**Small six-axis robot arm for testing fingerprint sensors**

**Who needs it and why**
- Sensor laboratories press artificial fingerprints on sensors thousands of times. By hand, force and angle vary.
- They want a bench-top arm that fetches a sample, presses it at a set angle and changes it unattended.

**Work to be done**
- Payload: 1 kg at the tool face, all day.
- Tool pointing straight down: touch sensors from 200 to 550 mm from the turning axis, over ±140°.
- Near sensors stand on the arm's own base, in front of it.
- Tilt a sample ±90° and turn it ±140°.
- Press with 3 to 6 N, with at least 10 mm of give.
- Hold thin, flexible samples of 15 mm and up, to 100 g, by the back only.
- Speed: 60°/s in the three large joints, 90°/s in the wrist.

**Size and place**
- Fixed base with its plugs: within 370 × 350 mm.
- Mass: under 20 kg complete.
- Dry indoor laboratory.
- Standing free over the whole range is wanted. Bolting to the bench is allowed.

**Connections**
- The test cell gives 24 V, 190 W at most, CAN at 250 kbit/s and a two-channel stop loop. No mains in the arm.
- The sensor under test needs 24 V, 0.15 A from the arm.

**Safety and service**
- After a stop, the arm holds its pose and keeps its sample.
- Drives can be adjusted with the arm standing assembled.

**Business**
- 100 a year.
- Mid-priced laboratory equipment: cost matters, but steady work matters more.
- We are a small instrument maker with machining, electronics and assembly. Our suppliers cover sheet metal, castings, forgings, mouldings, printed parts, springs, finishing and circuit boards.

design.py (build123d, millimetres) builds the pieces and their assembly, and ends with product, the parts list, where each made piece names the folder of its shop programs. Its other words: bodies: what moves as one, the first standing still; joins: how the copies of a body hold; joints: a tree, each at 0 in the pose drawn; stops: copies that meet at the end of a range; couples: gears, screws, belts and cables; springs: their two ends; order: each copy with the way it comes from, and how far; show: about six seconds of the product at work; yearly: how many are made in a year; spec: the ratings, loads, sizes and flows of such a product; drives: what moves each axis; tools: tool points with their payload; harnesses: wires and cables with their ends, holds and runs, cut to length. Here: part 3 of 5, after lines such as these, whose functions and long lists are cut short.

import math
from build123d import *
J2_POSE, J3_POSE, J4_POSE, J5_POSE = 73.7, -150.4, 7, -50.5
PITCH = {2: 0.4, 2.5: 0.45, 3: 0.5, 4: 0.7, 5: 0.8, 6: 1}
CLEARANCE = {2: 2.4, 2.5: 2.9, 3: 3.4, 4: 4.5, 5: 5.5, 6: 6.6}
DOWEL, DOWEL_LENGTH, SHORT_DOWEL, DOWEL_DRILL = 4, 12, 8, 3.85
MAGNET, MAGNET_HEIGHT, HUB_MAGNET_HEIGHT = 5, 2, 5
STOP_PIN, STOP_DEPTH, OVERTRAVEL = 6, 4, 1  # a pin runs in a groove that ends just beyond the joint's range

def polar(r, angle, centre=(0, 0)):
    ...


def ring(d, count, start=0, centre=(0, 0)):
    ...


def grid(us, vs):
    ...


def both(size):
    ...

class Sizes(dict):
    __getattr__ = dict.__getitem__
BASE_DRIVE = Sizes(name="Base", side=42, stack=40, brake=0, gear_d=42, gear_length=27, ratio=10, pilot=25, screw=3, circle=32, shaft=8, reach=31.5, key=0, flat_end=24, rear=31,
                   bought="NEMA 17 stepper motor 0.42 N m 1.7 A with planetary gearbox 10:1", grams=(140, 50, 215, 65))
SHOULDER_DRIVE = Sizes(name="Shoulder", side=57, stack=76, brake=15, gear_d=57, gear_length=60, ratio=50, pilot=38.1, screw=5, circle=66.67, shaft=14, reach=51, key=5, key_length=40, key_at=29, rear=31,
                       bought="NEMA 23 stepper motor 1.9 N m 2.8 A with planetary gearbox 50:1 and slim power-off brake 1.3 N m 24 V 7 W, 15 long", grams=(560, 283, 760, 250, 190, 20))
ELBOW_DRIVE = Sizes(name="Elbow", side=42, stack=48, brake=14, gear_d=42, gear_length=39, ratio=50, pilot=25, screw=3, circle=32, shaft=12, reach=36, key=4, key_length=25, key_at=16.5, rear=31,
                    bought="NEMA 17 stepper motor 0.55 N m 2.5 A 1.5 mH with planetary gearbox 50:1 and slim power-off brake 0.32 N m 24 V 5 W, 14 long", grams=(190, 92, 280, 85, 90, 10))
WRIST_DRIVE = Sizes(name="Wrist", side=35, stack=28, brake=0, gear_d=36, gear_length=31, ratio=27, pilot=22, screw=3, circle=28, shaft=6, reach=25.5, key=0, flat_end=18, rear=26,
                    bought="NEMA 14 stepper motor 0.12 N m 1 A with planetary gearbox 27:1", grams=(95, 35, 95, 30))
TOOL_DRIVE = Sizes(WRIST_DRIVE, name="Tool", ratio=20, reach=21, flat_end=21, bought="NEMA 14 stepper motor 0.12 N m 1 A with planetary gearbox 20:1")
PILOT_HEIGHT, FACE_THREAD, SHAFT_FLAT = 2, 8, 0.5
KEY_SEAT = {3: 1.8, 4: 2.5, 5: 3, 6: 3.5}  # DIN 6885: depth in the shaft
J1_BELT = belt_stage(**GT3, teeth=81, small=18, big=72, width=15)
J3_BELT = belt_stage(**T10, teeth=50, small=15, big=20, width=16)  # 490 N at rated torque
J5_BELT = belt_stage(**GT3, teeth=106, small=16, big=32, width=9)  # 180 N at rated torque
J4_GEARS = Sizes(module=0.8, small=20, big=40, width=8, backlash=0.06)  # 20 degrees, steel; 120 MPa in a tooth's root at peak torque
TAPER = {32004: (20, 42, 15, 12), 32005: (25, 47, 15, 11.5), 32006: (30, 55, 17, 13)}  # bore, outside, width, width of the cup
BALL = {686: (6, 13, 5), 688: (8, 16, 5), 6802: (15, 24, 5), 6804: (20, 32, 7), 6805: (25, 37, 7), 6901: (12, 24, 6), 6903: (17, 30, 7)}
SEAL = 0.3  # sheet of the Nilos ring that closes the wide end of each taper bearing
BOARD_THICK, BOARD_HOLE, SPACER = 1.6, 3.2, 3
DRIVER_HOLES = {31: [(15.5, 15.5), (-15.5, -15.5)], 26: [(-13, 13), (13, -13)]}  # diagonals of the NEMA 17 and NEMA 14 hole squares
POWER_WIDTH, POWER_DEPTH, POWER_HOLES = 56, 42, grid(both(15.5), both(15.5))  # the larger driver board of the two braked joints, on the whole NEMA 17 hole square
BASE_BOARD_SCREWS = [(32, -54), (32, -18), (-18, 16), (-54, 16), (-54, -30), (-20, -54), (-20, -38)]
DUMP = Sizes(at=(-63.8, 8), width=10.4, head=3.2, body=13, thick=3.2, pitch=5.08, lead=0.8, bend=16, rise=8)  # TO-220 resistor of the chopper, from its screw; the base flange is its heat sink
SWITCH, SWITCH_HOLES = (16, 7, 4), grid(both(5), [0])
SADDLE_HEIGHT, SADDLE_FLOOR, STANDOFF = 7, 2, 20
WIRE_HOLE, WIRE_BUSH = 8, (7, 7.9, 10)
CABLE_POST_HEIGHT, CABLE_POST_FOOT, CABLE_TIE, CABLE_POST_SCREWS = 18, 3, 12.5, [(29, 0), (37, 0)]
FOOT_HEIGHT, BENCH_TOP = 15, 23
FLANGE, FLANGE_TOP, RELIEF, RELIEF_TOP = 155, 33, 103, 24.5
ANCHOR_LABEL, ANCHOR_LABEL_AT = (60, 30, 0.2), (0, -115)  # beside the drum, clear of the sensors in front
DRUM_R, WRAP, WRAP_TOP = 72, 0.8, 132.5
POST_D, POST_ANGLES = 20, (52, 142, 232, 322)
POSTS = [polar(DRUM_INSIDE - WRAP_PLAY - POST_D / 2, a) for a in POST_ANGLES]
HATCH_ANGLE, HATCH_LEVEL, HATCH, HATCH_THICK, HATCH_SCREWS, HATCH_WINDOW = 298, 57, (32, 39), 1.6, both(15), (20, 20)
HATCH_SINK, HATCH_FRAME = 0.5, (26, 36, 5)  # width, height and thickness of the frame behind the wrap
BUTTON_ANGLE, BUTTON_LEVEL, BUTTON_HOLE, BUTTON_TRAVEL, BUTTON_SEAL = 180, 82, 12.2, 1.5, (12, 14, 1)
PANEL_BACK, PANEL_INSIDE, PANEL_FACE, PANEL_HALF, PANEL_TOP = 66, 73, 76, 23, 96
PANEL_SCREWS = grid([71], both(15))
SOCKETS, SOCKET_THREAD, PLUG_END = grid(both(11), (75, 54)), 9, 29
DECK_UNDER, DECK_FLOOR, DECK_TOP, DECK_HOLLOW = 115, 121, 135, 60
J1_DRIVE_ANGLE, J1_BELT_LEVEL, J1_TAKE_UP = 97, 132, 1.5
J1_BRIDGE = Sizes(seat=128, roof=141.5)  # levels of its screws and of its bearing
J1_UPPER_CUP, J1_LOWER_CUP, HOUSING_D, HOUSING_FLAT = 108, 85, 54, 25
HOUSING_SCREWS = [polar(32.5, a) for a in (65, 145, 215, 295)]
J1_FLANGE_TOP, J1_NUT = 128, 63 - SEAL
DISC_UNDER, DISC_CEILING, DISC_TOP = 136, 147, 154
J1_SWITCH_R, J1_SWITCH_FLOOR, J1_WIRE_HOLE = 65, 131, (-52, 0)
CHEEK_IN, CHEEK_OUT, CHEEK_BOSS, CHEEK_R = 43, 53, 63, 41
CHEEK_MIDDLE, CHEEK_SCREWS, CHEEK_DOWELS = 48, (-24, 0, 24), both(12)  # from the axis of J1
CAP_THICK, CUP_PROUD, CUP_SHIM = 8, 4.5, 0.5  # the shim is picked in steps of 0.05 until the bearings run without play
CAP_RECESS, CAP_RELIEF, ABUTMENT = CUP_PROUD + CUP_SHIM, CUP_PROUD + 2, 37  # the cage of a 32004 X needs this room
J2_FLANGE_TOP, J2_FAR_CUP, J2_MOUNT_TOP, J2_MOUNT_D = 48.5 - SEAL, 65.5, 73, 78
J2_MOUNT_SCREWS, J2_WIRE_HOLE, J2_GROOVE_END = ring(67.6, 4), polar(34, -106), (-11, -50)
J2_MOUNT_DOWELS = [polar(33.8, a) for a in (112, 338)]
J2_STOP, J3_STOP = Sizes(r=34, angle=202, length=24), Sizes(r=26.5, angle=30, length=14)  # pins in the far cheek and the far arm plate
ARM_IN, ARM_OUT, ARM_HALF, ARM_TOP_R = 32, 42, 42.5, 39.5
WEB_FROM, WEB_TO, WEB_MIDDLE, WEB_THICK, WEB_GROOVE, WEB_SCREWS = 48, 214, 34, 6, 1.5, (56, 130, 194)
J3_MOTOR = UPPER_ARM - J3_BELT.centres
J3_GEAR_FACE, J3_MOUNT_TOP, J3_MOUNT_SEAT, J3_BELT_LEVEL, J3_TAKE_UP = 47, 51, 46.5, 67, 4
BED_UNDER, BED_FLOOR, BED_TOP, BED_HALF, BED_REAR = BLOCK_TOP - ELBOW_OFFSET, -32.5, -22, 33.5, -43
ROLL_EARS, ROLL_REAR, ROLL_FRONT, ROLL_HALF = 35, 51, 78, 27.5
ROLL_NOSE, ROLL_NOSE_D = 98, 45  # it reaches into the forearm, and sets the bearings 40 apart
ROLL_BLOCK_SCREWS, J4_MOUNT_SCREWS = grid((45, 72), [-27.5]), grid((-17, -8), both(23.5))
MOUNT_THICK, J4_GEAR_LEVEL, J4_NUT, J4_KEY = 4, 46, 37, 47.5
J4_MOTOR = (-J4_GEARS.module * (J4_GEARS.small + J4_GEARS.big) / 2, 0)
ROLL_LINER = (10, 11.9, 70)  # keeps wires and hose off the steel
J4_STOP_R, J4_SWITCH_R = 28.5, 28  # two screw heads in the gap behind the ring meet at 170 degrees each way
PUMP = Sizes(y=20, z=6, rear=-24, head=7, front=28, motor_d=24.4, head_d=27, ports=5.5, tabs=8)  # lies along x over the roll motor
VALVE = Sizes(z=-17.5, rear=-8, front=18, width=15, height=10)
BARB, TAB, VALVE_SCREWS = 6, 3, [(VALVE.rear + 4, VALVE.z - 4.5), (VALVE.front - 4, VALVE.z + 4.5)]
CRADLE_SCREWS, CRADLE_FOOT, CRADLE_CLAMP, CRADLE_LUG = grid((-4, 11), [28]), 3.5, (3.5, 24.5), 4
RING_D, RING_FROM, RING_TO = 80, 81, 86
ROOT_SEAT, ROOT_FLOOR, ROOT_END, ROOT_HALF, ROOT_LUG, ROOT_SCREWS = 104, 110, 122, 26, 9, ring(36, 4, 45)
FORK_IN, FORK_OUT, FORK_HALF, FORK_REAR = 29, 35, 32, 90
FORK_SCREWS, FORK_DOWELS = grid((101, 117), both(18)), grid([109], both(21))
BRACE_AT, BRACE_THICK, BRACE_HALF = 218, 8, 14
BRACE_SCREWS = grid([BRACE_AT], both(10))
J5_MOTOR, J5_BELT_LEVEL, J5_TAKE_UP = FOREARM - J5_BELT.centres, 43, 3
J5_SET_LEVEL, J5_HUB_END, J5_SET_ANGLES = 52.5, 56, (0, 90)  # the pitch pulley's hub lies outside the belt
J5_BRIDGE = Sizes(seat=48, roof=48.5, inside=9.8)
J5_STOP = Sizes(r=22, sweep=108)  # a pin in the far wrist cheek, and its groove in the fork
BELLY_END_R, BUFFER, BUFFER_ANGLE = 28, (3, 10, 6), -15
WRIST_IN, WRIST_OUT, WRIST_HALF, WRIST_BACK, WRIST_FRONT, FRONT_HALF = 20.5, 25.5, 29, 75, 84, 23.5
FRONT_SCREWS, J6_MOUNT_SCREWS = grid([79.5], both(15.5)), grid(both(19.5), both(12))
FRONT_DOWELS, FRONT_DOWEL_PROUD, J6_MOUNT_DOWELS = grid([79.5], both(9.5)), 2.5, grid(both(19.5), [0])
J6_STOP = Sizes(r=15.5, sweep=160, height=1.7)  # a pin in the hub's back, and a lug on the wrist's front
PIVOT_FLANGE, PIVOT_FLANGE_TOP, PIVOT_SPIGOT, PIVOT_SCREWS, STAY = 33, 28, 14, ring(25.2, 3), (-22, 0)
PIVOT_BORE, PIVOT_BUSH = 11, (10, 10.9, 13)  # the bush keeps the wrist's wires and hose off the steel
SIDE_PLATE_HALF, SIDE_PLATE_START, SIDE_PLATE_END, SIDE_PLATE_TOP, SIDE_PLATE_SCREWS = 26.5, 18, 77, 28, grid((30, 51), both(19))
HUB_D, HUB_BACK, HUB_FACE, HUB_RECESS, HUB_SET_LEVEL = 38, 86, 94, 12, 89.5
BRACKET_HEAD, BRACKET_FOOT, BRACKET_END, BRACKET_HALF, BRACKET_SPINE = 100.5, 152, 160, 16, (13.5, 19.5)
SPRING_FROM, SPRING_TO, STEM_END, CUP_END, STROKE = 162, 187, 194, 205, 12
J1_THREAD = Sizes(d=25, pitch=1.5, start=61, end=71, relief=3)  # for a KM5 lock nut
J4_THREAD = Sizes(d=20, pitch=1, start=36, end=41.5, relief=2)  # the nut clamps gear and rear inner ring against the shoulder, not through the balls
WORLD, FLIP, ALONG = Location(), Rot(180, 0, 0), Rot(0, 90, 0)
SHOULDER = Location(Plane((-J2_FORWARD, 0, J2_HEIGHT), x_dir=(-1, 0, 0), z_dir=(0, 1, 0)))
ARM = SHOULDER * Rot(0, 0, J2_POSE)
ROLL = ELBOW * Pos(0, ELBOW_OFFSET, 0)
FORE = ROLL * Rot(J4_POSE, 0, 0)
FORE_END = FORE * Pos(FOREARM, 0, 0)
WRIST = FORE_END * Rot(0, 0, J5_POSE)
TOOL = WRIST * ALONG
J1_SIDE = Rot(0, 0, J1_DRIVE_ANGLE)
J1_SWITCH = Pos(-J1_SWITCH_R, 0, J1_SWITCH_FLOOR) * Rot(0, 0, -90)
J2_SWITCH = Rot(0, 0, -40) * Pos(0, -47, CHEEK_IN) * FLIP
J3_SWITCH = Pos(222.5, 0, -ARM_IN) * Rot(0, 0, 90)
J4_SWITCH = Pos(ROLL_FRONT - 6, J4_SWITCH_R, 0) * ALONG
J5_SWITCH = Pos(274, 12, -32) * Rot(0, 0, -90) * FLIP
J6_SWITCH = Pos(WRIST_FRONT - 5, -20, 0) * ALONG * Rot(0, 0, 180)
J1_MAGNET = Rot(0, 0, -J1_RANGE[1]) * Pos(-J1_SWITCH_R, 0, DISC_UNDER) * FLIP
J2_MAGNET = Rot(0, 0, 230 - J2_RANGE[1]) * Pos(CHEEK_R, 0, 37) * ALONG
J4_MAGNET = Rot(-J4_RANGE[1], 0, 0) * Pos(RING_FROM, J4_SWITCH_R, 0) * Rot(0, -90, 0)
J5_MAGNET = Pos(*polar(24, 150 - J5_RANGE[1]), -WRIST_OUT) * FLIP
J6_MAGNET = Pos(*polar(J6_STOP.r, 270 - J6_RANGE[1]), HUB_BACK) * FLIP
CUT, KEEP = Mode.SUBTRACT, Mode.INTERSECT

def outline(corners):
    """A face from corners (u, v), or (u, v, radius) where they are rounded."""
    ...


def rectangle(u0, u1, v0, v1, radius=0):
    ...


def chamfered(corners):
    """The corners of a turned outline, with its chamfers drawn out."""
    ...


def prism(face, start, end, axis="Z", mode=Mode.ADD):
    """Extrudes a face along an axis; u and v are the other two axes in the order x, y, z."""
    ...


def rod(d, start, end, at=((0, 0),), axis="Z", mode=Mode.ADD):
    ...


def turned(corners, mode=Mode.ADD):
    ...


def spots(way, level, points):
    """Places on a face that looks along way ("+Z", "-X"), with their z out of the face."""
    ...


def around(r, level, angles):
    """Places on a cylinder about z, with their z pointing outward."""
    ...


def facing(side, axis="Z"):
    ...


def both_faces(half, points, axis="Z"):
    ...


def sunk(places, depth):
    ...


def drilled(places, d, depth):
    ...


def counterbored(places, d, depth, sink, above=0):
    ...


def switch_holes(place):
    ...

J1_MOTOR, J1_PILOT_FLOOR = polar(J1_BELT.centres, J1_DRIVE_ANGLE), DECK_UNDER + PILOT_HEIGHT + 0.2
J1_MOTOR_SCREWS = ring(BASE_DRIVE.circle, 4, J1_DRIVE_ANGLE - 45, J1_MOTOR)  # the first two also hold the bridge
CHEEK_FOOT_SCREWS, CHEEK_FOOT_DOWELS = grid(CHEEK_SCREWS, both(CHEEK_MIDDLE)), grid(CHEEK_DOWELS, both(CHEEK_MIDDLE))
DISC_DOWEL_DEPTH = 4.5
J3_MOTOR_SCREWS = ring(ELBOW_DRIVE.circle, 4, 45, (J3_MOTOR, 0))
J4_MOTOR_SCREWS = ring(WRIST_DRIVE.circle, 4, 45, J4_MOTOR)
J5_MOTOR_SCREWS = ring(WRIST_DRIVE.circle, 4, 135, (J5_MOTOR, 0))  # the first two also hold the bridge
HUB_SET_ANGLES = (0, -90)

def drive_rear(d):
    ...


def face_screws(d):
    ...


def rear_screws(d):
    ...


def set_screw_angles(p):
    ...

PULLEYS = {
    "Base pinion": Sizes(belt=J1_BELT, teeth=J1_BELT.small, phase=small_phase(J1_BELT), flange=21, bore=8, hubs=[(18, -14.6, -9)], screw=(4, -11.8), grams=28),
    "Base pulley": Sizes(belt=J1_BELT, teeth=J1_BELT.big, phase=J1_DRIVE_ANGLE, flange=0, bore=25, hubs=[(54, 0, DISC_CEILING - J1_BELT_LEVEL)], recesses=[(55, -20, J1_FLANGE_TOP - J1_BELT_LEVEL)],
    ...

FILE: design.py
GEARS = {
    "Roll pinion": Sizes(teeth=J4_GEARS.small, phase=180 / J4_GEARS.small, bore=6, hubs=[(13.5, -10.5, 0)], screw=(3, -7.25), grams=16),
    "Roll gear": Sizes(teeth=J4_GEARS.big, phase=-J4_POSE, bore=20, hubs=[(23.5, 0, ROLL_REAR - J4_GEAR_LEVEL)], key=3, grams=31),
}


# ---- Bought bearings and standard parts
def make_ring(bore, outside, height, start=0):
    with BuildPart() as part:
        turned([(bore / 2, start), (outside / 2, start), (outside / 2, start + height), (bore / 2, start + height)])
    return part.part


def raceway(number, z):
    """Radius of a cup's raceway at z from its back."""
    bore, outside, _, _ = TAPER[number]
    return outside / 2 - 0.2 * (outside - bore) + z * math.tan(math.radians(14))


def make_bearing_cup(number):
    _, outside, _, width = TAPER[number]
    with BuildPart() as cup:
        turned([(raceway(number, 0), 0), (outside / 2, 0, 0.6), (outside / 2, width), (raceway(number, width), width)])
    return cup.part


def make_bearing_cone(number):
    bore, outside, width, cup = TAPER[number]
    roller, rib = 0.2 * (outside - bore), bore / 2 + 0.27 * (outside - bore)
    with BuildPart() as cone:
        turned([(bore / 2, 0), (raceway(number, 0) - roller + 0.3, 0), (raceway(number, cup) - roller + 0.3, cup), (rib, width), (bore / 2, width, 0.6)])
        with Locations(*[Rot(0, 0, a) * Pos(raceway(number, cup / 2 + 1) - 0.52 * roller - 0.02, 0, cup / 2 + 1) * Rot(0, 14, 0) for a in range(0, 360, 20)]):
            Cylinder(roller / 2, cup - 2)
    return cone.part


def make_nilos_ring(number):
    """Clamped behind the cone; its lip runs on the cup's face."""
    bore, outside, width, cup = TAPER[number]
    lip = outside / 2 - 0.5
    with BuildPart() as seal:
        turned([(bore / 2 + 0.05, width), (lip - SEAL, width, 0.8), (lip - SEAL, cup + 0.03), (lip, cup + 0.03), (lip, width + SEAL, 1), (bore / 2 + 0.05, width + SEAL)])
    return seal.part

def make_inner_ring(number):
    bore, outside, width = BALL[number]
    with BuildPart() as part:
        turned([(bore / 2, 0, 0.3), (bore / 2 + 0.16 * (outside - bore), 0), (bore / 2 + 0.16 * (outside - bore), width), (bore / 2, width, 0.3)])
    return part.part


def make_outer_ring(number):
    bore, outside, width = BALL[number]
    seal, land = bore / 2 + 0.16 * (outside - bore) + 0.03, outside / 2 - 0.16 * (outside - bore)
    with BuildPart() as part:
        turned([(seal, 0.3), (land, 0.3), (land, 0), (outside / 2, 0, 0.3), (outside / 2, width, 0.3), (land, width), (land, width - 0.3), (seal, width - 0.3)])
    return part.part


def hexagon(across_flats):
    return outline(ring(across_flats / math.cos(math.radians(30)), 6))


def make_lock_nut(d, outside, width):
    with BuildPart() as nut:
        turned([(d / 2, 0), (outside / 2, 0), (outside / 2, width - 2), (outside / 2 - 3.5, width), (d / 2, width)])
        with PolarLocations(outside / 2, 4):
            Box(4, 4.5, 3 * width, mode=CUT)
    return nut.part


def make_nut(d, across_flats, height):
    with BuildPart() as nut:
        prism(hexagon(across_flats), 0, height)
        turned([(d / 2, 0), (0.58 * across_flats, 0, 0.07 * across_flats), (0.58 * across_flats, height, 0.07 * across_flats), (d / 2, height)], KEEP)
    return nut.part


def make_key(width, length):
    """DIN 6885 A."""
    with BuildPart() as key:
        with BuildSketch():
            SlotOverall(length, width)
        extrude(amount=width)
        chamfer(key.faces().sort_by(Axis.Z)[0].edges() + key.faces().sort_by(Axis.Z)[-1].edges(), 0.3)
    return key.part


def make_dowel(d=DOWEL, length=DOWEL_LENGTH):
    with BuildPart() as dowel:
        turned([(0, 0), (d / 2, 0, d / 10), (d / 2, length, d / 10), (0, length)])
    return dowel.part


SOCKET_HEAD, PAN_HEAD, HEX_KEY = {2: 3.8, 2.5: 4.5, 3: 5.5, 4: 7, 5: 8.5, 6: 10}, {2: (4, 1.6), 2.2: (4, 1.6), 2.5: (5, 2.1), 3: (5.6, 2.4)}, {2: 1.5, 2.5: 2, 3: 2.5, 4: 3, 5: 4, 6: 5}


def make_screw(standard):
    kind, size = standard.split()
    d, length = map(float, size.lstrip("M").split("x"))
    shank = [(0, -length), (d / 2, -length, 0.12 * d)]
    with BuildPart() as screw:
        if kind == "ISO4762":
            turned(shank + [(d / 2, 0), (SOCKET_HEAD[d] / 2, 0), (SOCKET_HEAD[d] / 2, d, 0.1 * d), (0, d)])
            prism(hexagon(HEX_KEY[d]), 0.45 * d, d, mode=CUT)
        elif kind == "ISO10642":
            turned(shank + [(d / 2, -0.62 * d), (1.12 * d, 0), (0, 0)])
            prism(hexagon(0.63 * d), -0.44 * d, 0, mode=CUT)
        elif kind == "ISO7380":
            turned(shank + [(d / 2, 0), (0.95 * d, 0), (0.95 * d, 0.15 * d), (0.55 * d, 0.55 * d), (0, 0.55 * d)])
            prism(hexagon(2 * d / 3), 0.2 * d, 0.55 * d, mode=CUT)
        elif kind == "ISO4026":
            turned(shank + [(d / 2, 0), (0, 0)])
            prism(hexagon(d / 2), -d / 2, 0, mode=CUT)
        elif kind == "ISO4017":
            turned(shank + [(d / 2, 0), (0, 0)])
            add(make_nut(0, 10, 4))
        else:
            head, height = PAN_HEAD[d]
            revolve(Plane.XZ * outline(chamfered(shank + [(d / 2, 0)]) + [(head / 2, 0), (head / 2, height, 0.5 * height), (0, height)]), Axis.Z)
            for axis in "XY":
                prism(outline([(-0.3 * head, height), (-0.1 * head, 0.3 * height), (0.1 * head, 0.3 * height), (0.3 * head, height)]), *both(0.07 * head), axis, CUT)
    return screw.part


# ---- Bought fittings
FOOT_SEAT = 4.2


def make_foot():
    with BuildPart() as foot:
        turned([(2.15, 0), (2.15, -FOOT_SEAT), (4.5, -FOOT_SEAT), (4.5, -FOOT_HEIGHT), (8.5, -FOOT_HEIGHT, 1), (10, 0)])
    return foot.part


def make_homing_switch():
    length, width, height = SWITCH
    with BuildPart() as switch:
        prism(rectangle(*both(length / 2), *both(width / 2), 2), 0, height / 2)
        prism(rectangle(*both(2.8), *both(width / 2)), 0, height)
        rod(CLEARANCE[2], 0, height, SWITCH_HOLES, mode=CUT)
    return switch.part


def make_tie_saddle():  # the wires lie on it along x
    with BuildPart() as saddle:
        prism(rectangle(*both(7), *both(4.5), 2), 0, SADDLE_HEIGHT)
        prism(rectangle(3.4, 6, 3, 5.5), *both(5), "Y", CUT)
        counterbored(spots("+Z", SADDLE_HEIGHT, [(0, 0)]), 3, SADDLE_HEIGHT, SADDLE_HEIGHT - SADDLE_FLOOR)
    return saddle.part


def make_standoff():
    with BuildPart() as standoff:
        prism(hexagon(5.5), 0, STANDOFF)
        rod(3, -5, 0)
        drilled(spots("+Z", STANDOFF, [(0, 0)]), 3, 7)
    return standoff.part


def make_dump_resistor():  # its leads lie toward -y and are bent up
    low, high = ((DUMP.thick + side * DUMP.lead) / 2 for side in (-1, 1))
    knee = DUMP.lead - DUMP.bend
    with BuildPart() as resistor:
        prism(rectangle(*both(DUMP.width / 2), -DUMP.body, DUMP.head, 0.5), 0, DUMP.thick)
        rod(BOARD_HOLE, 0, DUMP.thick, mode=CUT)
        for x in both(DUMP.pitch / 2):
            prism(outline([(-DUMP.body, low), (-DUMP.bend, low, 1.6), (-DUMP.bend, DUMP.rise), (knee, DUMP.rise), (knee, high, 0.8), (-DUMP.body, high)]), x - DUMP.lead / 2, x + DUMP.lead / 2, "X")
    return resistor.part


def make_buffer():
    with BuildPart() as buffer:
        prism(rectangle(0, BUFFER[0], *both(BUFFER[1] / 2), 1), -BUFFER[2], 0)
    return buffer.part


def make_anchor_label():
    length, width, thick = ANCHOR_LABEL
    with BuildPart() as label:
        prism(rectangle(*both(length / 2), *both(width / 2), 2), 0, thick)
    return label.part


SOCKET_REAR, SOCKET_FRONT, SOCKET_NUT, BUTTON_REAR = -11, 9, 2.5, -23
PLUG_KNURLS, PLUG_RIBS = 30, 12


def make_socket():
    inside = PANEL_INSIDE - PANEL_FACE
    with BuildPart() as socket:
        turned([(0, SOCKET_REAR), (4, SOCKET_REAR), (4, inside - 1.5), (6, inside - 1.5), (6, inside), (SOCKET_THREAD / 2, inside), (SOCKET_THREAD / 2, SOCKET_FRONT, 0.3), (3.5, SOCKET_FRONT), (3.5, 1), (0, 1)])
    return socket.part


def make_plug():
    with BuildPart() as plug:
        turned([(0, 1.2), (3.4, 1.2), (3.4, SOCKET_FRONT), (SOCKET_THREAD / 2, SOCKET_FRONT), (SOCKET_THREAD / 2, 3), (6, 3, 0.5), (6, 9.8, 0.8), (4.6, 9.8), (4.6, 22), (3.9, 23),
                (3.9, PLUG_END, 0.5), (0, PLUG_END)])
        with PolarLocations(6.1, PLUG_KNURLS):  # knurl of the coupling ring
            Box(0.5, 0.5, 2 * PLUG_END, rotation=(0, 0, 45), mode=CUT)
        rod(1.2, 16.5, 22, ring(8.8, PLUG_RIBS))  # ribs for the fingers
        rod(2.4, -5.2, 0, [(0, 14.5)], "Y")  # screw that holds the shell
        prism(rectangle(*both(0.2), 13.2, 15.8), -5.2, -4.8, "Y", CUT)
        prism(rectangle(*both(5), *both(2.6), 1), 24, PLUG_END - 0.7)  # cable clamp and its two screws
        rod(2.8, *both(3.9), grid(both(3.5), [26.2]), "Y")
        for x in both(3.5):
            prism(rectangle(x - 0.25, x + 0.25, 24.7, 27.7), -3.9, -3.3, "Y", CUT)
    return plug.part


def make_start_button():
    with BuildPart() as body:
        turned([(0, -18), (5, -18), (5, -12), (6, -12), (6, 0), (7, 0), (7, 1.5, 0.8), (4.55, 1.5), (4.55, -1 - BUTTON_TRAVEL), (0, -1 - BUTTON_TRAVEL)])
        for y in both(2.5):
            prism(rectangle(*both(1.4), y - 0.25, y + 0.25), BUTTON_REAR, -18)
    return body.part


def make_start_button_cap():
    with BuildPart() as cap:
        turned([(0, -1), (4.5, -1), (4.5, 1.8, 0.25), (0, 1.8)])
    return cap.part


# ---- Bought parts of the vacuum line. At -50 kPa the cup holds 5 N.
AIR_BORE = 1.1


def barb_outline(tip, way):
    """From the tip of a barb for hose of 1.6 bore to its root."""
    return [(0.8, tip), (1.1, tip + 2 * way), (0.9, tip + 2 * way), (0.9, tip + 5 * way)]


def make_vacuum_pump():  # the barb toward +z sucks, the other blows off
    with BuildPart() as pump:
        rod(PUMP.motor_d, PUMP.rear, PUMP.head, axis="X")
        rod(PUMP.head_d, PUMP.head, PUMP.front, axis="X")
        rod(3, PUMP.front, PUMP.front + BARB, grid([0], both(PUMP.ports)), "X")
        rod(1.6, PUMP.front - 4, PUMP.front + BARB, grid([0], both(PUMP.ports)), "X", CUT)
        for z in both(PUMP.tabs):
            prism(rectangle(*both(1), z - 0.2, z + 0.2), PUMP.rear - TAB, PUMP.rear, "X")
    return pump.part


def make_vacuum_valve():  # pump at the front, cup at the rear, vent toward +y
    with BuildPart() as valve:
        prism(rectangle(*both(VALVE.height / 2), *both(VALVE.width / 2), 0.5), VALVE.rear, VALVE.front, "X")
        rod(3, VALVE.front, VALVE.front + BARB, axis="X")
        rod(2, VALVE.rear - BARB, VALVE.rear, axis="X")
        rod(AIR_BORE, VALVE.rear - BARB, VALVE.front + BARB, axis="X", mode=CUT)
        rod(1.2, 0, VALVE.height, [(VALVE.rear + 8, 0)], "Y", CUT)
        rod(CLEARANCE[2], *both(VALVE.height), [(x, z - VALVE.z) for x, z in VALVE_SCREWS], "Y", CUT)
    return valve.part


UNION_INSIDE, UNION_THREAD, UNION_OUTSIDE = -10, 5, 9


def make_hose_union():
    with BuildPart() as union:
        turned([(AIR_BORE / 2, UNION_INSIDE), *barb_outline(UNION_INSIDE, 1), (2.5, -UNION_THREAD, 0.4), (2.5, 4), *barb_outline(UNION_OUTSIDE, -1)[::-1], (AIR_BORE / 2, UNION_OUTSIDE)])
        add(make_nut(AIR_BORE, 7, 4))
    return union.part


BUSH_END, STEM_BARB = 147, 139


def make_holder_bush():
    with BuildPart() as bush:
        turned([(2.53, BUSH_END), (4, BUSH_END, 0.3), (4, BRACKET_END), (5, BRACKET_END), (5, SPRING_FROM, 0.4), (2.53, SPRING_FROM)])
    return bush.part


def make_holder_stem():
    """Hose barb, stop ring, stem, hexagon and a barb for the cup, bored right through for the vacuum."""
    with BuildPart() as stem:
        turned([(0, STEM_BARB), *barb_outline(STEM_BARB, 1), (2, STEM_BARB + 5), (2, BUSH_END - 1.5), (3.3, BUSH_END - 1.5), (3.3, BUSH_END),
                (2.5, BUSH_END), (2.5, SPRING_FROM + STROKE), (2.85, SPRING_FROM + STROKE), (2.85, STEM_END), (2, STEM_END), (2, STEM_END + 2), (2.7, STEM_END + 2), (2, STEM_END + 4), (0, STEM_END + 4)])
        with Locations((0, 0, SPRING_TO)):
            add(make_nut(0, 10, STEM_END - SPRING_TO))
        rod(AIR_BORE, 0, CUP_END, mode=CUT)
    return stem.part


SPRING_WIRE, SPRING_D, SPRING_COILS, SPRING_FREE = 0.6, 7.4, 9, 31  # presses with 2.4 N at first touch and 7.2 N at full stroke


def make_holder_spring():
    height = SPRING_TO - SPRING_FROM - SPRING_WIRE
    with BuildPart() as spring:
        with BuildLine():
            coil = Helix(height / SPRING_COILS, height, (SPRING_D - SPRING_WIRE) / 2, (0, 0, SPRING_WIRE / 2))
        with BuildSketch(Plane(coil @ 0, z_dir=coil % 0)):
            Circle(SPRING_WIRE / 2)
        sweep(is_frenet=True)
    return spring.part


def make_suction_cup():
    with BuildPart() as cup:
        turned([(1.75, STEM_END), (4.3, STEM_END, 0.6), (4.3, STEM_END + 5), (3.3, STEM_END + 6.5), (6.3, CUP_END - 0.4), (6, CUP_END), (1, STEM_END + 7), (1, STEM_END + 4), (2, STEM_END + 4),
                (2.7, STEM_END + 2), (1.75, STEM_END + 2)])
    return cup.part


# ---- Pieces
ALUMINIUM, STEEL, WHITE = ("aluminium 6061-T6", "aluminium"), ("steel C45", "blackened steel"), ("PA12", "white paint")
MADE = {
    ALUMINIUM: ["Base flange", "Post", "Connector block", "Deck", "Base bridge", "Bearing housing", "Disc", "Near cheek", "Far cheek", "Shoulder cap", "Shoulder mount", "Near arm plate", "Far arm plate",
                "Arm web", "Elbow cap", "Elbow retainer", "Elbow mount", "Elbow bridge", "Tension block", "Elbow block", "Roll bed", "Roll block", "Roll mount", "Forearm root", "Near fork plate",
                "Far fork plate", "Pitch bridge", "Fork brace", "Wrist cheek", "Wrist front", "Tool mount", "Wrist stay", "Tool hub"],
    ("aluminium 7075-T6", "aluminium"): ["Elbow spindle"],
    STEEL: ["Base spindle", "Shoulder spindle", "Roll shaft", "Near pivot", "Far pivot"],
    WHITE: ["Hatch", "Motor can", "Arm cover", "Belt cover", "Roll cover", "Roll chin", "Near side cover", "Far side cover", "Belly cover", "Wrist side plate", "Ported side plate",
            "Upper wrist cover", "Lower wrist cover"],
    ("PA12", "white plastic"): ["Tool bracket", "Cable post", "Hatch frame", "Pump cradle"],
    ("PA12", "black plastic"): ["Wrist fin"],
    ("stainless steel 304", "brushed stainless steel"): ["Bench plate"],
    ("stainless steel 304", "polished stainless steel"): ["Drum wrap", "Far drum wrap"],
    ("FR4", "green plastic"): ["Driver board", "Power driver board", "Base board"],
}
PIECES = {name: {"folder": name.lower().replace(" ", "_"), "material": material, "finish": finish} for (material, finish), names in MADE.items() for name in names}


def thread(place, d, depth, pitch=None, male=False):
    return {"male": male, "d": d, "pitch": pitch or PITCH[d], "from": point(place), "to": point(place, 0, 0, -depth)}


def point(frame, x=0, y=0, z=0):
    return [round(v, 4) for v in (frame * Pos(x, y, z)).position]


def shift(frame, x=0, y=0, z=0):
    return [round(v, 5) for v in (frame * Pos(x, y, z)).position - frame.position]


def way(frame, x=0, y=0, z=0):
    return [round(v, 7) for v in ((frame * Pos(x, y, z)).position - frame.position).normalized()]


def buy(name, bought, material, finish, grams, **more):
    PIECES[name] = {"bought": bought, "material": material, "finish": finish, "grams": grams, **more}


for name, t in (("Base spindle", J1_THREAD), ("Roll shaft", J4_THREAD)):
    PIECES[name]["threads"] = [thread(Pos(0, 0, t.end), t.d, t.end - t.start, t.pitch, male=True)]
for d in (BASE_DRIVE, SHOULDER_DRIVE, ELBOW_DRIVE, WRIST_DRIVE, TOOL_DRIVE):
    buy(d.name + " gearbox", d.bought, "steel and aluminium", "steel", d.grams[0], threads=[thread(p, d.screw, FACE_THREAD) for p in face_screws(d)])
    buy(d.name + " carrier", d.bought, "hardened steel", "ground steel", d.grams[1])
    buy(d.name + " motor stator", d.bought, "laminated steel and copper", "black paint", d.grams[2])
    buy(d.name + " motor rotor", d.bought, "hardened steel", "ground steel", d.grams[3])
    if d.brake:
        buy(d.name + " brake", d.bought, "steel and copper", "zinc steel", d.grams[4])
        buy(d.name + " brake disc", d.bought, "steel with linings", "blackened steel", d.grams[5])
    PIECES[d.name + (" brake" if d.brake else " motor stator")]["threads"] = [thread(p, 3, 7) for p in rear_screws(d)]
for name, b in (("Base", J1_BELT), ("Elbow", J3_BELT), ("Pitch", J5_BELT)):
    buy(name + " belt", f"timing belt {b.form}, {b.made}, {b.width} wide, endless, {b.teeth * b.pitch} long, {b.teeth} teeth", "rubber", "black rubber", round(b.teeth * b.pitch**2 * b.width / 1200), flexible=True)
for name, p in {**PULLEYS, **GEARS}.items():
    rim = p.hubs[0][0] / 2 if "screw" not in p or p.screw[1] else p.teeth * p.belt.pitch / (2 * math.pi)
    tapped_through = [thread(around(rim, p.screw[1], [angle])[0], p.screw[0], rim - p.bore / 2) for angle in set_screw_angles(p)]
    kind = f"timing pulley {p.belt.form}, {p.belt.width} mm belt" if name in PULLEYS else f"spur gear module {J4_GEARS.module}, {J4_GEARS.width} wide"
    buy(name, f"{kind}, {p.teeth} teeth, bore {p.bore}", *(("aluminium", "aluminium") if "pulley" in name else STEEL), p.grams, threads=tapped_through)
for number, grams in ((32004, 97), (32005, 115), (32006, 170)):
    for part, share in (("cup", 0.33), ("cone", 0.67)):
        buy(f"Bearing {number} {part}", "taper roller bearing {}, {} x {} x {}".format(number, *TAPER[number]), "bearing steel 100Cr6", "ground steel", round(grams * share))
    buy(f"Nilos ring {number}", f"Nilos ring {number} XAV", "steel", "zinc steel", round(grams / 30))
for number in BALL:
    PIECES[f"Bearing {number} inner ring"] = PIECES[f"Bearing {number} outer ring"] = {"bought": f"BEARING {number}"}
for width, length in ((3, 6), (4, 25), (5, 40), (6, 14)):
    buy(f"Key {width}x{length}", f"parallel key DIN6885 A {width} x {width} x {length}, steel C45", "steel C45", "steel", round(width * width * length * 0.0075, 1))
for name, length in (("Dowel", DOWEL_LENGTH), ("Short dowel", SHORT_DOWEL), ("Pitch stop pin", DOWEL_LENGTH), ("Tool stop pin", SHORT_DOWEL)):
    PIECES[name] = {"bought": f"ISO2338 {DOWEL}x{length}"}
PIECES["Encoder magnet"], PIECES["Homing magnet"] = {"bought": "MAGNET 6x2.5"}, {"bought": f"MAGNET {MAGNET}x{MAGNET_HEIGHT}"}
PIECES["Hub magnet"] = {"bought": f"MAGNET {MAGNET}x{HUB_MAGNET_HEIGHT}"}
PIECES["Shoulder stop pin"], PIECES["Elbow stop pin"] = ({"bought": f"ISO2338 {STOP_PIN}x{pin.length}"} for pin in (J2_STOP, J3_STOP))
buy("Base lock nut", "bearing lock nut KM5, M25x1.5", "steel", "zinc steel", 25, threads=[thread(Pos(0, 0, 7), 25, 7, 1.5)])
buy("Roll lock nut", "thin hexagon lock nut M20x1, 24 across flats, 5 high", "steel", "zinc steel", 7, threads=[thread(Pos(0, 0, 5), 20, 5, 1)])
buy("Shim", "shim ring DIN988 20 x 28 x 0.2", "steel", "steel", 0.5)
buy("Cup shim", f"bearing shim for outer rings {ABUTMENT} x 42 x {CUP_SHIM}", "steel", "steel", 1.2)
buy("Flange washer", "washer ISO7089 M6, blackened", "steel", "blackened steel", 1)
buy("Board spacer", "nylon spacer sleeve 3.2 x 5.5 x 3", "PA6", "white plastic", 0.06)
buy("Cable bush", "nylon cable bush {} x {} x {}".format(*WIRE_BUSH), "PA6", "white plastic", 0.1)
buy("Pivot bush", "nylon cable bush {} x {} x {}".format(*PIVOT_BUSH), "PA6", "white plastic", 0.2)
buy("Roll liner", "nylon tube {} x {} x {}".format(*ROLL_LINER), "PA6", "white plastic", 2.6)
buy("Standoff", f"hexagon standoff M3 x {STANDOFF}, male and female", "brass", "nickel", 4, threads=[thread(WORLD, 3, 5, male=True), thread(Pos(0, 0, STANDOFF), 3, 7)])
buy("Dump resistor", "power film resistor TO-220, 22 ohm 50 W, insulated back", "ceramic and epoxy", "black plastic", 2)
buy("Buffer", "self-adhesive rubber buffer {} x {} x {}".format(*BUFFER), "rubber", "black rubber", 0.2)
PIECES["Slot washer"] = {"bought": "ISO7089 M3"}
buy("Button screw M3x12", "button head screw ISO7380 M3x12, hexagon socket", "steel", "blackened steel", 0.9, threads=[thread(WORLD, 3, 12, male=True)])
buy("Anchor label", "self-adhesive polyester label {} x {} x {}, printed: bolt this plate down by its four M6 anchors before J1 may turn beyond 45 degrees".format(*ANCHOR_LABEL),
    "polyester", "#f2c500 plastic", 0.5)
buy("Foot", "rubber foot 20 x 15, screw hole M4, 9 kg", "rubber", "black rubber", 4.8)
buy("Homing switch", "Hall switch 3 to 24 V, 3 mT, either pole, open collector, flat housing 16 x 7 x 4", "PBT", "black plastic", 1)
buy("Tie saddle", "cable tie saddle 14 x 9, screw M3", "PA6", "white plastic", 0.6)
SOCKET_PINS = {"Power": 4, "Stop": 6, "CAN": 3, "Fixture": 2}  # no plug fits another's socket
for name, pins in SOCKET_PINS.items():
    rating, shell = f"{pins} pins, 60 V, {5 if pins < 5 else 3} A", ("zinc alloy, nickel plated", "nickel")
    buy(name + " socket", f"aviation connector, 9 mm panel socket, {rating}", *shell, 4, threads=[thread(Pos(0, 0, SOCKET_FRONT), SOCKET_THREAD, 12, 0.75, male=True)])
    buy(name + " plug", f"aviation plug 9 mm, {rating}", *shell, 8, threads=[thread(Pos(0, 0, SOCKET_FRONT), SOCKET_THREAD, 6, 0.75)])
buy("Socket nut", "panel nut M9x0.75, 11 across flats", "brass", "nickel", 0.9, threads=[thread(Pos(0, 0, SOCKET_NUT), SOCKET_THREAD, SOCKET_NUT, 0.75)])
BUTTON = "panel push button 12 mm, latching, flush, 2 A"
buy("Start button", BUTTON, "stainless steel 304", "stainless steel", 5, threads=[thread(WORLD, 12, 12, 0.75, male=True)])
buy("Start button cap", BUTTON, "stainless steel 304", "stainless steel", 0.8)
buy("Button seal", "flat rubber washer {} x {} x {}".format(*BUTTON_SEAL), "rubber", "black rubber", 0.05)
buy("Button nut", "panel nut M12x0.75, 14 across flats", "brass", "nickel", 1.1, threads=[thread(Pos(0, 0, 3), 12, 3, 0.75)])
buy("Vacuum pump", "micro diaphragm vacuum pump 27 x 58, 24 V 2.4 W, -50 kPa, 1.5 l/min", "steel and ABS", "zinc steel", 62)
buy("Vacuum valve", "miniature solenoid valve 3/2 for vacuum, 24 V 1.2 W, vents at rest", "PBT and steel", "black plastic", 14)
buy("Hose union", "bulkhead union M5 with two barbs for hose of 1.6 bore", "brass", "nickel", 2, threads=[thread(WORLD, 5, UNION_THREAD, male=True)])
HOLDER = f"suction cup holder with sliding stem, M8x0.75 bush, {STROKE} mm stroke, compression spring {SPRING_WIRE} x {SPRING_D}, free length {SPRING_FREE}"
buy("Holder bush", HOLDER, "brass", "nickel", 4, threads=[thread(Pos(0, 0, BRACKET_END), 8, BRACKET_END - BUSH_END, 0.75, male=True)])
buy("Holder stem", HOLDER, "stainless steel 303", "nickel", 11)
buy("Holder spring", HOLDER, "stainless steel 304", "stainless steel", 0.4)
buy("Holder nut", "panel nut M8x0.75, 11 across flats", "brass", "nickel", 1.5, threads=[thread(Pos(0, 0, 3.5), 8, 3.5, 0.75)])
buy("Suction cup", "vacuum suction cup 12 mm, flat, silicone", "silicone", "#d8dde0 silicone", 0.4)

# ---- Order of assembly. Each step also gives its copies their body and their place.
PLACES, BODIES, JOINS, DRIVES = {}, {"base": []}, [], {}
SCREW_KINDS = {"Cap screw": "ISO4762", "Sunk screw": "ISO10642", "Pan screw": "ISO7045", "Set screw": "ISO4026", "Hex bolt": "ISO4017", "Stop screw": "ISO4762", "Tool screw": "ISO4762", "Tapping screw": "TAPPING"}
UP, DOWN, NEAR, FAR = [0, 0, 1], [0, 0, -1], [0, -1, 0], [0, 1, 0]


def new_copy(piece, body, place):
    PLACES.setdefault(piece, []).append(place)
    BODIES.setdefault(body, []).append(f"{piece}-{len(PLACES[piece])}")
    return BODIES[body][-1]


class Group:
    """The steps of one sub-assembly."""

    def __init__(self, name, body):
        self.name, self.body, self.steps = name, body, []

    def step(self, names, side=None, travel=30):
        self.steps.append({"put": names, **({"from": side, "travel": travel} if side else {})})

    def put(self, piece, place, side=None, travel=30, body=None, **joins):
        name = new_copy(piece, body or self.body, place)
        self.step([name], side, travel)
        JOINS.extend([name, other, how] for how, other in joins.items())
        return name

    def each(self, piece, places, travel=20, body=None, **joins):
        """Copies that come in along their own z; parallel ones share a step."""
        names, rows = [new_copy(piece, body or self.body, place) for place in places], {}
        for name, place in zip(names, places):
            rows.setdefault(tuple(way(place, z=1)), []).append(name)
            JOINS.extend([name, other, how] for how, other in joins.items())
        for side, row in rows.items():
            self.step(row, list(side), travel)
        return names

    def screws(self, piece, places, body=None):
        kind, size = piece.rsplit(" ", 1)
        PIECES[piece] = {"bought": f"{SCREW_KINDS[kind]} {size}", "finish": "blackened steel" if kind in ("Cap screw", "Sunk screw", "Set screw") else "stainless steel"}
        return self.each(piece, places, float(size.split("x")[1]) + 25, body)

    def take(self, group, side, travel):
        self.steps.append({"group": group.name, "steps": group.steps})
        self.step(["@" + group.name], side, travel)

    def belt(self, piece, place, body=None):
        self.steps.append({"put": [new_copy(piece, body or self.body, place)], "in_place": "wound"})

    def ball_bearing(self, number, place, side, housing, bodies, pressed_on=None):
        """The outer ring is bonded in its housing; the inner one is pressed on its shaft, or slides on."""
        outer, inner = (new_copy(f"Bearing {number} {part} ring", body, place) for part, body in zip(("outer", "inner"), bodies))
        self.step([outer, inner], side, 70)
        JOINS.extend([[outer, housing, "glue"], *([[inner, pressed_on, "press"]] if pressed_on else [])])

    def switch(self, frame, place, screw="Cap screw M2x6"):
        name, = self.each("Homing switch", [frame * place])
        self.screws(screw, within(frame, sunk(switch_holes(place), -SWITCH[2] / 2)))
        return name

    def magnet(self, frame, place, owner):
        self.each("Homing magnet", [frame * place * Pos(0, 0, -MAGNET_HEIGHT - 0.3)], glue=owner)

    def saddle(self, place):
        name, = self.each("Tie saddle", [place], 12)
        self.screws("Cap screw M3x8", sunk([place], -SADDLE_FLOOR))
        return name

    def cable_post(self, level, body):
        self.put("Cable post", Pos(0, 0, level), UP, body=body)
        self.screws("Cap screw M3x8", spots("+Z", level + CABLE_POST_FOOT, CABLE_POST_SCREWS), body)


def within(frame, places):
    return [frame * place for place in places]


def fit_driver(group, joint):
    """The board behind a motor. Motor, brake and homing plugs face +y of the drive's place, the bus plugs -y."""
    drive = DRIVES[joint]
    piece, screw_holes = ("Power driver board", POWER_HOLES) if drive.sizes.brake else ("Driver board", DRIVER_HOLES[drive.sizes.rear])
    board = drive.place * Pos(0, 0, drive_rear(drive.sizes) - SPACER) * FLIP
    group.each("Board spacer", within(board, spots("+Z", -SPACER, screw_holes)))
    drive["driver"] = group.put(piece, board, way(board, z=1))
    group.screws("Cap screw M3x10", within(board, spots("+Z", BOARD_THICK, screw_holes)))


def geared_motor(joint, d, place, body, output, output_angle=0, with_board=True):
    """A geared stepper with its encoder magnet and driver board."""
    group, shaft = Group(joint + " drive", body), place * Rot(0, 0, output_angle)
    parts = {"gearbox": (body, place), "carrier": (output, shaft), "motor stator": (body, place), "motor rotor": (joint + " rotor", place)}
    if d.brake:
        parts.update({"brake": (body, place), "brake disc": (joint + " rotor", place)})
    names = {part.split()[-1]: new_copy(f"{d.name} {part}", *where) for part, where in parts.items()}
    group.step(list(names.values()))
    group.put("Encoder magnet", place * Pos(0, 0, drive_rear(d)), way(place, z=-1), body=joint + " rotor", glue=names["rotor"])
    DRIVES[joint] = Sizes(names, sizes=d, place=place, shaft=shaft, body=body)
    if with_board:
        fit_driver(group, joint)
    if d.key:
        group.put(f"Key {d.key}x{d.key_length}", shaft * Pos(d.shaft / 2 - KEY_SEAT[d.key], 0, d.key_at) * ALONG, way(shaft, x=1), body=output, press=names["carrier"])
    return group


def pinion(group, piece, joint, level, screw):
    """The small pulley or gear on a gearbox's shaft, level above its face, with a set screw on the flat or key, and in a hub a second one on the round."""
    drive, p = DRIVES[joint], {**PULLEYS, **GEARS}[piece]
    place = drive.shaft * Pos(0, 0, level)
    group.put(piece, place, way(place, z=1), body=joint + " pinion")
    for angle in set_screw_angles(p):
        tip = p.bore / 2 + (0 if angle else p.key - KEY_SEAT[p.key] if "key" in p else -SHAFT_FLAT)
        group.screws(screw, within(place, around(tip + float(screw.split("x")[1]), p.screw[1], [angle])), joint + " pinion")


def bridge(group, piece, place, joint, number):
    """Slid on to the end of a gearbox's shaft while the belt is still slack."""
    drive, unit = DRIVES[joint], Group(piece.lower(), group.body)
    unit.put(piece, place)
    unit.ball_bearing(number, drive.place * Pos(0, 0, drive.sizes.reach - BALL[number][2]), way(drive.place, z=1), piece + "-1", (group.body, joint + " pinion"))
    group.take(unit, way(drive.place, z=1), 35)


def stop_pin(frame, pin, face):
    return frame * Pos(*polar(pin.r, pin.angle), face - pin.length)


def assemble_base():
    panel = Group("connector panel", "base")
    panel.put("Connector block", WORLD)
    for name, place in zip(SOCKET_PINS, SOCKET_PLACES):
        panel.put(name + " socket", place, [-1, 0, 0])
    panel.each("Socket nut", SOCKET_PLACES)
    base = Group("drum", "base")
    base.put("Base flange", WORLD)
    base.each("Post", [Pos(*p) * Rot(0, 0, a) for p, a in zip(POSTS, POST_ANGLES)])
    base.screws("Sunk screw M6x20", spots("-Z", RELIEF_TOP, POSTS))
    base.take(panel, UP, 30)
    base.screws("Sunk screw M4x16", spots("-Z", RELIEF_TOP, PANEL_SCREWS))
    base.cable_post(FLANGE_TOP, "base")
    base.put("Dump resistor", DUMP_PLACE, UP)  # on thermal paste
    base.screws("Cap screw M3x10", sunk([DUMP_PLACE], -DUMP.thick))
    base.each("Board spacer", spots("+Z", FLANGE_TOP, BASE_BOARD_SCREWS))
    base.put("Base board", Pos(0, 0, FLANGE_TOP + SPACER), UP, 90)
    base.screws("Cap screw M3x10", spots("+Z", FLANGE_TOP + SPACER + BOARD_THICK, BASE_BOARD_SCREWS))
    return base


def assemble_wrap():
    wrap, button = Group("wrap", "base"), Group("button", "base")
    wrap.put("Drum wrap", WORLD)
    button.step([new_copy("Start button", "base", BUTTON_PLACE), new_copy("Start button cap", "button", BUTTON_PLACE)])
    button.put("Button seal", BUTTON_SEAT, way(BUTTON_PLACE, z=-1))
    wrap.take(button, way(BUTTON_PLACE, z=1), 30)
    wrap.put("Button nut", BUTTON_SEAT * Pos(0, 0, -WRAP - 3.35), way(BUTTON_PLACE, z=-1))
    hatch = Rot(0, 0, HATCH_ANGLE) * Pos(0, 0, HATCH_LEVEL)
    wrap.put("Hatch frame", hatch, way(hatch, x=-1), glue="Drum wrap-1")
    wrap.put("Hatch", hatch, way(hatch, x=1))
    wrap.screws("Tapping screw 2.2x6.5", within(hatch, spots("+X", DRUM_R + HATCH_THICK - HATCH_SINK, grid([0], HATCH_SCREWS))))
    return wrap


def assemble_deck():
    spindle = Group("base spindle", "turret")
    spindle.put("Base spindle", WORLD)
    spindle.put("Nilos ring 32005", Pos(0, 0, J1_UPPER_CUP), DOWN, 70)
    spindle.put("Bearing 32005 cone", Pos(0, 0, J1_UPPER_CUP), DOWN, 70, press="Base spindle-1")
    drive = geared_motor("J1", BASE_DRIVE, Pos(*J1_MOTOR, DECK_UNDER) * J1_SIDE, "base", "J1 pinion")
    pinion(drive, "Base pinion", "J1", J1_BELT_LEVEL - DECK_UNDER, "Set screw M4x5")
    deck = Group("deck", "base")
    deck.put("Deck", WORLD)
    deck.put("Bearing housing", J1_SIDE, DOWN)
    deck.screws("Sunk screw M4x12", within(J1_SIDE, spots("+Z", DECK_FLOOR, HOUSING_SCREWS)))
    deck.put("Bearing 32005 cup", Pos(0, 0, J1_UPPER_CUP), UP, press="Bearing housing-1")
    deck.put("Bearing 32005 cup", Pos(0, 0, J1_LOWER_CUP) * FLIP, DOWN, press="Bearing housing-1")
    deck.take(spindle, UP, 80)
    deck.put("Bearing 32005 cone", Pos(0, 0, J1_LOWER_CUP) * FLIP, DOWN, body="turret", press="Base spindle-1")
    deck.put("Nilos ring 32005", Pos(0, 0, J1_LOWER_CUP) * FLIP, DOWN, body="turret")
    deck.put("Base lock nut", Pos(0, 0, J1_NUT), DOWN, body="turret")
    deck.take(drive, DOWN, 90)
    deck.screws("Pan screw M3x12", spots("+Z", DECK_FLOOR, J1_MOTOR_SCREWS[2:]))
    deck.belt("Base belt", J1_SIDE * Pos(0, 0, J1_BELT_LEVEL))
    deck.put("Base pulley", Pos(0, 0, J1_BELT_LEVEL), UP, 35, body="turret")
    bridge(deck, "Base bridge", Pos(*J1_MOTOR) * J1_SIDE, "J1", 688)
    deck.screws("Cap screw M3x20", spots("+Z", J1_BRIDGE.seat, J1_MOTOR_SCREWS[:2]))
    deck.put("Cable bush", Pos(*J1_WIRE_HOLE, DECK_UNDER - 2), UP, glue="Deck-1")
    DRIVES["J1"]["switch"] = deck.switch(WORLD, J1_SWITCH)
    return deck

def assemble_turret():
    turret = Group("turret", "turret")
    turret.put("Disc", WORLD)
    turret.magnet(WORLD, J1_MAGNET, "Disc-1")
    turret.each("Dowel", spots("+Z", DISC_TOP - DISC_DOWEL_DEPTH, CHEEK_FOOT_DOWELS), press="Disc-1")
    turret.put("Far cheek", SHOULDER, UP)
    turret.screws("Sunk screw M5x16", spots("-Z", DISC_CEILING, grid(CHEEK_SCREWS, [CHEEK_MIDDLE])))
    turret.put("Cable bush", SHOULDER * Pos(*J2_WIRE_HOLE, CHEEK_OUT - 2), FAR, glue="Far cheek-1")
    turret.each("Dowel", within(SHOULDER, spots("+Z", CHEEK_BOSS - DOWEL_LENGTH / 2, J2_MOUNT_DOWELS)), press="Far cheek-1")
    switch = turret.switch(SHOULDER, J2_SWITCH)
    turret.put("Near cheek", SHOULDER, UP)
    turret.screws("Sunk screw M5x16", spots("-Z", DISC_CEILING, grid(CHEEK_SCREWS, [-CHEEK_MIDDLE])))
    drive = geared_motor("J2", SHOULDER_DRIVE, SHOULDER * Pos(0, 0, J2_MOUNT_TOP) * Rot(0, 180, 0), "turret", "upper arm", 180 - J2_POSE)
    drive.put("Shoulder mount", SHOULDER, NEAR, 60)
    drive.screws("Cap screw M5x12", within(SHOULDER, spots("-Z", CHEEK_BOSS + 5.5, ring(SHOULDER_DRIVE.circle, 4, 45))))
    drive.put("Cable bush", SHOULDER * Pos(*J2_WIRE_HOLE, CHEEK_BOSS), NEAR, glue="Shoulder mount-1")
    DRIVES["J2"]["switch"] = switch
    return turret, drive


def assemble_upper_arm():
    frame = Group("arm frame", "upper arm")
    frame.put("Near arm plate", ARM)
    switch = frame.switch(ARM, J3_SWITCH)
    frame.put("Arm web", ARM * Pos(0, -WEB_MIDDLE, 0), FAR)
    for place in ARM_SADDLES:
        frame.saddle(place)
    frame.put("Arm web", ARM * FLIP * Pos(0, -WEB_MIDDLE, 0), FAR)
    frame.screws("Sunk screw M3x16", within(ARM, spots("-Z", -ARM_OUT, grid(WEB_SCREWS, both(WEB_MIDDLE)))))
    frame.put("Far arm plate", ARM, FAR)
    frame.screws("Sunk screw M3x16", within(ARM, spots("+Z", ARM_OUT, grid(WEB_SCREWS, both(WEB_MIDDLE)))))
    frame.magnet(ARM, J2_MAGNET, "Far arm plate-1")
    drive = geared_motor("J3", ELBOW_DRIVE, ARM * Pos(J3_MOTOR, 0, J3_GEAR_FACE) * Rot(0, 0, -90), "upper arm", "J3 pinion", with_board=False)
    DRIVES["J3"]["switch"] = switch
    drive.put("Elbow mount", ARM, FAR, 40)
    drive.screws("Sunk screw M3x10", within(ARM, spots("+Z", J3_MOUNT_TOP, J3_MOTOR_SCREWS)))
    return frame, drive


def assemble_wrist():
    drive = geared_motor("J6", TOOL_DRIVE, TOOL * Pos(0, 0, WRIST_BACK - MOUNT_THICK) * Rot(0, 0, 180), "wrist", "tool", 180)
    drive.put("Tool mount", WRIST, way(WRIST, x=1))
    drive.screws("Sunk screw M3x10", within(WRIST, spots("+X", WRIST_BACK, ring(TOOL_DRIVE.circle, 4, 45))))
    hub = Group("hub", "tool")
    hub.put("Tool hub", TOOL)
    hub.each("Hub magnet", sunk([TOOL * J6_MAGNET], HUB_MAGNET_HEIGHT + 0.3), glue="Tool hub-1")
    hub.each("Tool stop pin", within(TOOL, spots("-Z", HUB_BACK - J6_STOP.height + SHORT_DOWEL, [(-J6_STOP.r, 0)])), press="Tool hub-1")
    wrist = Group("wrist", "wrist")
    wrist.put("Wrist front", WRIST)
    dowels = spots("-X", WRIST_BACK + SHORT_DOWEL / 2, J6_MOUNT_DOWELS) + both_faces(WRIST_IN + FRONT_DOWEL_PROUD - SHORT_DOWEL, FRONT_DOWELS)
    wrist.each("Short dowel", within(WRIST, dowels), press="Wrist front-1")
    wrist.ball_bearing(6903, TOOL * Pos(0, 0, WRIST_BACK), way(WRIST, x=-1), "Wrist front-1", ("wrist", "tool"), "Tool hub-1")
    DRIVES["J6"]["switch"] = wrist.switch(WRIST, J6_SWITCH, "Cap screw M2x5")
    wrist.take(hub, way(WRIST, x=1), 30)  # a sleeve backs the inner ring, which still lies open behind
    wrist.take(drive, way(WRIST, x=-1), 30)
    wrist.screws("Cap screw M2.5x10", within(WRIST, spots("+X", WRIST_FRONT - 2.5, J6_MOUNT_SCREWS)))
    wrist.screws("Set screw M3x16", within(TOOL, around(18.5, HUB_SET_LEVEL, HUB_SET_ANGLES[:1])), "tool")
    wrist.screws("Set screw M3x18", within(TOOL, around(21, HUB_SET_LEVEL, HUB_SET_ANGLES[1:])), "tool")
    for side, name, plate in ((WRIST, "Near", "Wrist side plate"), (WRIST * FLIP, "Far", "Ported side plate")):
        out = way(side, z=-1)
        if side is WRIST:
            wrist.put("Wrist cheek", side, out)
        else:
            cheek = Group("far wrist cheek", "wrist")  # it lies flat under the press for its pin
            cheek.put("Wrist cheek", side)
            cheek.each("Pitch stop pin", within(WRIST, spots("+Z", WRIST_IN, [(J5_STOP.r, 0)])), press="Wrist cheek-2")
            wrist.take(cheek, out, 30)
        wrist.screws("Cap screw M3x8", within(side, spots("-Z", 3 - WRIST_OUT, FRONT_SCREWS)))
        if side is WRIST:
            wrist.put("Wrist stay", WRIST * Pos(*STAY), way(WRIST, x=-1))
            wrist.magnet(WRIST, J5_MAGNET, "Wrist cheek-1")
        wrist.screws("Sunk screw M3x10", within(side, spots("-Z", -WRIST_OUT, [STAY])))
        wrist.put(name + " pivot", side * FLIP, out)
        wrist.screws("Sunk screw M3x6", within(side, spots("-Z", -PIVOT_FLANGE_TOP, PIVOT_SCREWS)))
        wrist.ball_bearing(6802, side * FLIP * Pos(0, 0, FORK_IN), out, name + " fork plate-1", ("forearm", "wrist"), name + " pivot-1")
        wrist.put(plate, side, out)
        wrist.screws("Sunk screw M2.5x6", within(side, spots("-Z", -SIDE_PLATE_TOP, SIDE_PLATE_SCREWS)))
    wrist.each("Pivot bush", [WRIST * FLIP * Pos(0, 0, 21)], glue="Near pivot-1")
    wrist.each("Hose union", [UNION_PLACE])
    return wrist


def assemble_forearm():
    near, far = way(FORE, z=-1), way(FORE, z=1)
    drive = geared_motor("J5", WRIST_DRIVE, FORE * Pos(J5_MOTOR, 0, FORK_IN) * Rot(0, 0, -90), "forearm", "J5 pinion", -90)
    pinion(drive, "Pitch pinion", "J5", J5_BELT_LEVEL - FORK_IN, "Set screw M3x4")
    lid = Group("near fork side", "forearm")
    lid.put("Near fork plate", FORE)
    DRIVES["J5"]["switch"] = lid.switch(FORE, J5_SWITCH, "Cap screw M2x5")
    lid.each("Standoff", sunk([FOREARM_SADDLE], STANDOFF))
    lid.saddle(FOREARM_SADDLE)
    shaft = Group("roll shaft", "forearm")
    shaft.put("Roll shaft", ROLL_SHAFT)
    shaft.ball_bearing(6805, ROLL_SHAFT * Pos(0, 0, ROLL_NOSE - BALL[6805][2]), way(FORE, x=-1), "Roll block-1", ("elbow", "forearm"), "Roll shaft-1")
    shaft.put("Roll liner", ROLL_SHAFT * Pos(0, 0, ROLL_EARS), way(FORE, x=1), 75, glue="Roll shaft-1")
    fork = Group("forearm", "forearm")
    fork.put("Forearm root", FORE)
    fork.magnet(FORE, J4_MAGNET, "Forearm root-1")
    fork.screws("Stop screw M2.5x5", within(FORE, spots("-X", RING_FROM, [(J4_STOP_R, 0)])))
    fork.each("Dowel", within(FORE, both_faces(FORK_IN - DOWEL_LENGTH / 2, FORK_DOWELS)), press="Forearm root-1")
    fork.take(shaft, way(FORE, x=-1), 30)
    fork.screws("Cap screw M4x10", within(FORE, spots("+X", ROOT_FLOOR, ROOT_SCREWS)))
    fork.put("Far fork plate", FORE, far)
    fork.screws("Sunk screw M4x12", within(FORE, spots("+Z", FORK_OUT, FORK_SCREWS)))
    fork.saddle(FAR_FORK_SADDLE)
    fork.put("Fork brace", FORE * Pos(BRACE_AT, 0, 0), near)
    fork.screws("Sunk screw M3x12", within(FORE, spots("+Z", FORK_OUT, BRACE_SCREWS)))
    fork.take(drive, near, 90)
    fork.each("Slot washer", within(FORE, spots("+Z", FORK_OUT, J5_MOTOR_SCREWS[2:])))
    fork.each("Button screw M3x12", within(FORE, spots("+Z", FORK_OUT + 0.5, J5_MOTOR_SCREWS[2:])), 37)  # a ball-ended key reaches them past the belt
    fork.take(assemble_wrist(), near, 40)
    fork.take(lid, near, 40)
    fork.screws("Sunk screw M4x12", within(FORE, spots("-Z", -FORK_OUT, FORK_SCREWS)))
    fork.screws("Sunk screw M3x12", within(FORE, spots("-Z", -FORK_OUT, BRACE_SCREWS)))
    looped = Group("pitch pulley and belt", "forearm")
    looped.put("Pitch pulley", WRIST * Pos(0, 0, J5_BELT_LEVEL), body="wrist")
    looped.belt("Pitch belt", FORE_END * Pos(0, 0, J5_BELT_LEVEL) * Rot(0, 0, 180))
    fork.take(looped, far, 30)
    fork.screws("Set screw M4x8", within(WRIST, around(13 - SHAFT_FLAT, J5_SET_LEVEL, J5_SET_ANGLES)), "wrist")
    bridge(fork, "Pitch bridge", FORE, "J5", 686)
    fork.screws("Cap screw M3x25", within(FORE, spots("+Z", J5_BRIDGE.seat, J5_MOTOR_SCREWS[:2])))
    return fork


def assemble_elbow():
    rear = way(ROLL, x=-1)
    bed = Group("roll housing", "elbow")
    bed.put("Roll block", ROLL)
    bed.ball_bearing(686, ROLL * Pos(ROLL_REAR, *J4_MOTOR) * ALONG, rear, "Roll block-1", ("elbow", "J4 pinion"))
    switch = bed.switch(ROLL, J4_SWITCH)
    bed.screws("Stop screw M2.5x5", within(ROLL, spots("+X", ROLL_FRONT, [(-J4_STOP_R, 0)])))
    bed.take(assemble_forearm(), way(ROLL, x=1), 70)
    bed.ball_bearing(6804, ROLL_SHAFT * Pos(0, 0, ROLL_REAR), rear, "Roll block-1", ("elbow", "forearm"))
    bed.put("Key 3x6", ROLL_SHAFT * Pos(10 - KEY_SEAT[3], 0, J4_KEY) * ALONG, way(ROLL_SHAFT, x=1), body="forearm", press="Roll shaft-1")
    bed.put("Roll gear", ROLL_SHAFT * Pos(0, 0, J4_GEAR_LEVEL), rear, body="forearm")
    bed.put("Roll lock nut", ROLL_SHAFT * Pos(0, 0, J4_NUT), rear, body="forearm")
    drive = geared_motor("J4", WRIST_DRIVE, ROLL * Pos(ROLL_EARS - MOUNT_THICK, *J4_MOTOR) * ALONG * Rot(0, 0, 90), "elbow", "J4 pinion", 180)
    DRIVES["J4"]["switch"] = switch
    drive.put("Roll mount", ROLL, way(ROLL, x=1))
    drive.screws("Sunk screw M3x10", within(ROLL, spots("+X", ROLL_EARS, J4_MOTOR_SCREWS)))
    pinion(drive, "Roll pinion", "J4", J4_GEAR_LEVEL - ROLL_EARS + MOUNT_THICK, "Set screw M3x4")
    bed.take(drive, rear, 40)
    bed.screws("Cap screw M3x10", within(ROLL, spots("-X", ROLL_EARS - MOUNT_THICK, J4_MOUNT_SCREWS)))
    bed.put("Roll bed", ROLL, way(ROLL, y=-1))
    for side in (-1, 1):
        bed.screws("Sunk screw M4x12", within(ROLL, spots(facing(side), side * BED_HALF, ROLL_BLOCK_SCREWS)))
    bed.put("Roll chin", ROLL, way(ROLL, y=-1), glue="Roll bed-1")
    return bed


def assemble_vacuum_unit():
    unit = Group("vacuum unit", "elbow")
    unit.put("Pump cradle", ROLL)
    unit.put("Vacuum pump", PUMP_PLACE, way(ROLL, x=1), 40, clamp="Pump cradle-1")
    unit.screws("Tapping screw 2.2x9.5", within(ROLL, spots("+Y", PUMP.y + CRADLE_LUG, [CRADLE_CLAMP])))
    unit.put("Vacuum valve", VALVE_PLACE, way(ROLL, y=1))
    unit.screws("Tapping screw 2.2x16", within(ROLL, spots("+Y", PUMP.y + VALVE.height / 2, VALVE_SCREWS)))
    return unit


def assemble_tool():
    tool = Group("tool", "tool")
    tool.put("Tool bracket", WRIST)
    holder = Group("cup holder", "tool")
    holder.step([new_copy("Holder bush", "tool", TOOL), new_copy("Holder stem", "stem", TOOL), new_copy("Holder spring", "tool", TOOL * Pos(0, 0, SPRING_FROM))])
    holder.put("Suction cup", TOOL, way(TOOL, z=1), body="stem", snap="Holder stem-1")
    tool.take(holder, way(TOOL, z=1), 30)
    tool.put("Holder nut", TOOL * Pos(0, 0, BRACKET_FOOT - 3.5), way(TOOL, z=-1), 15)
    return tool
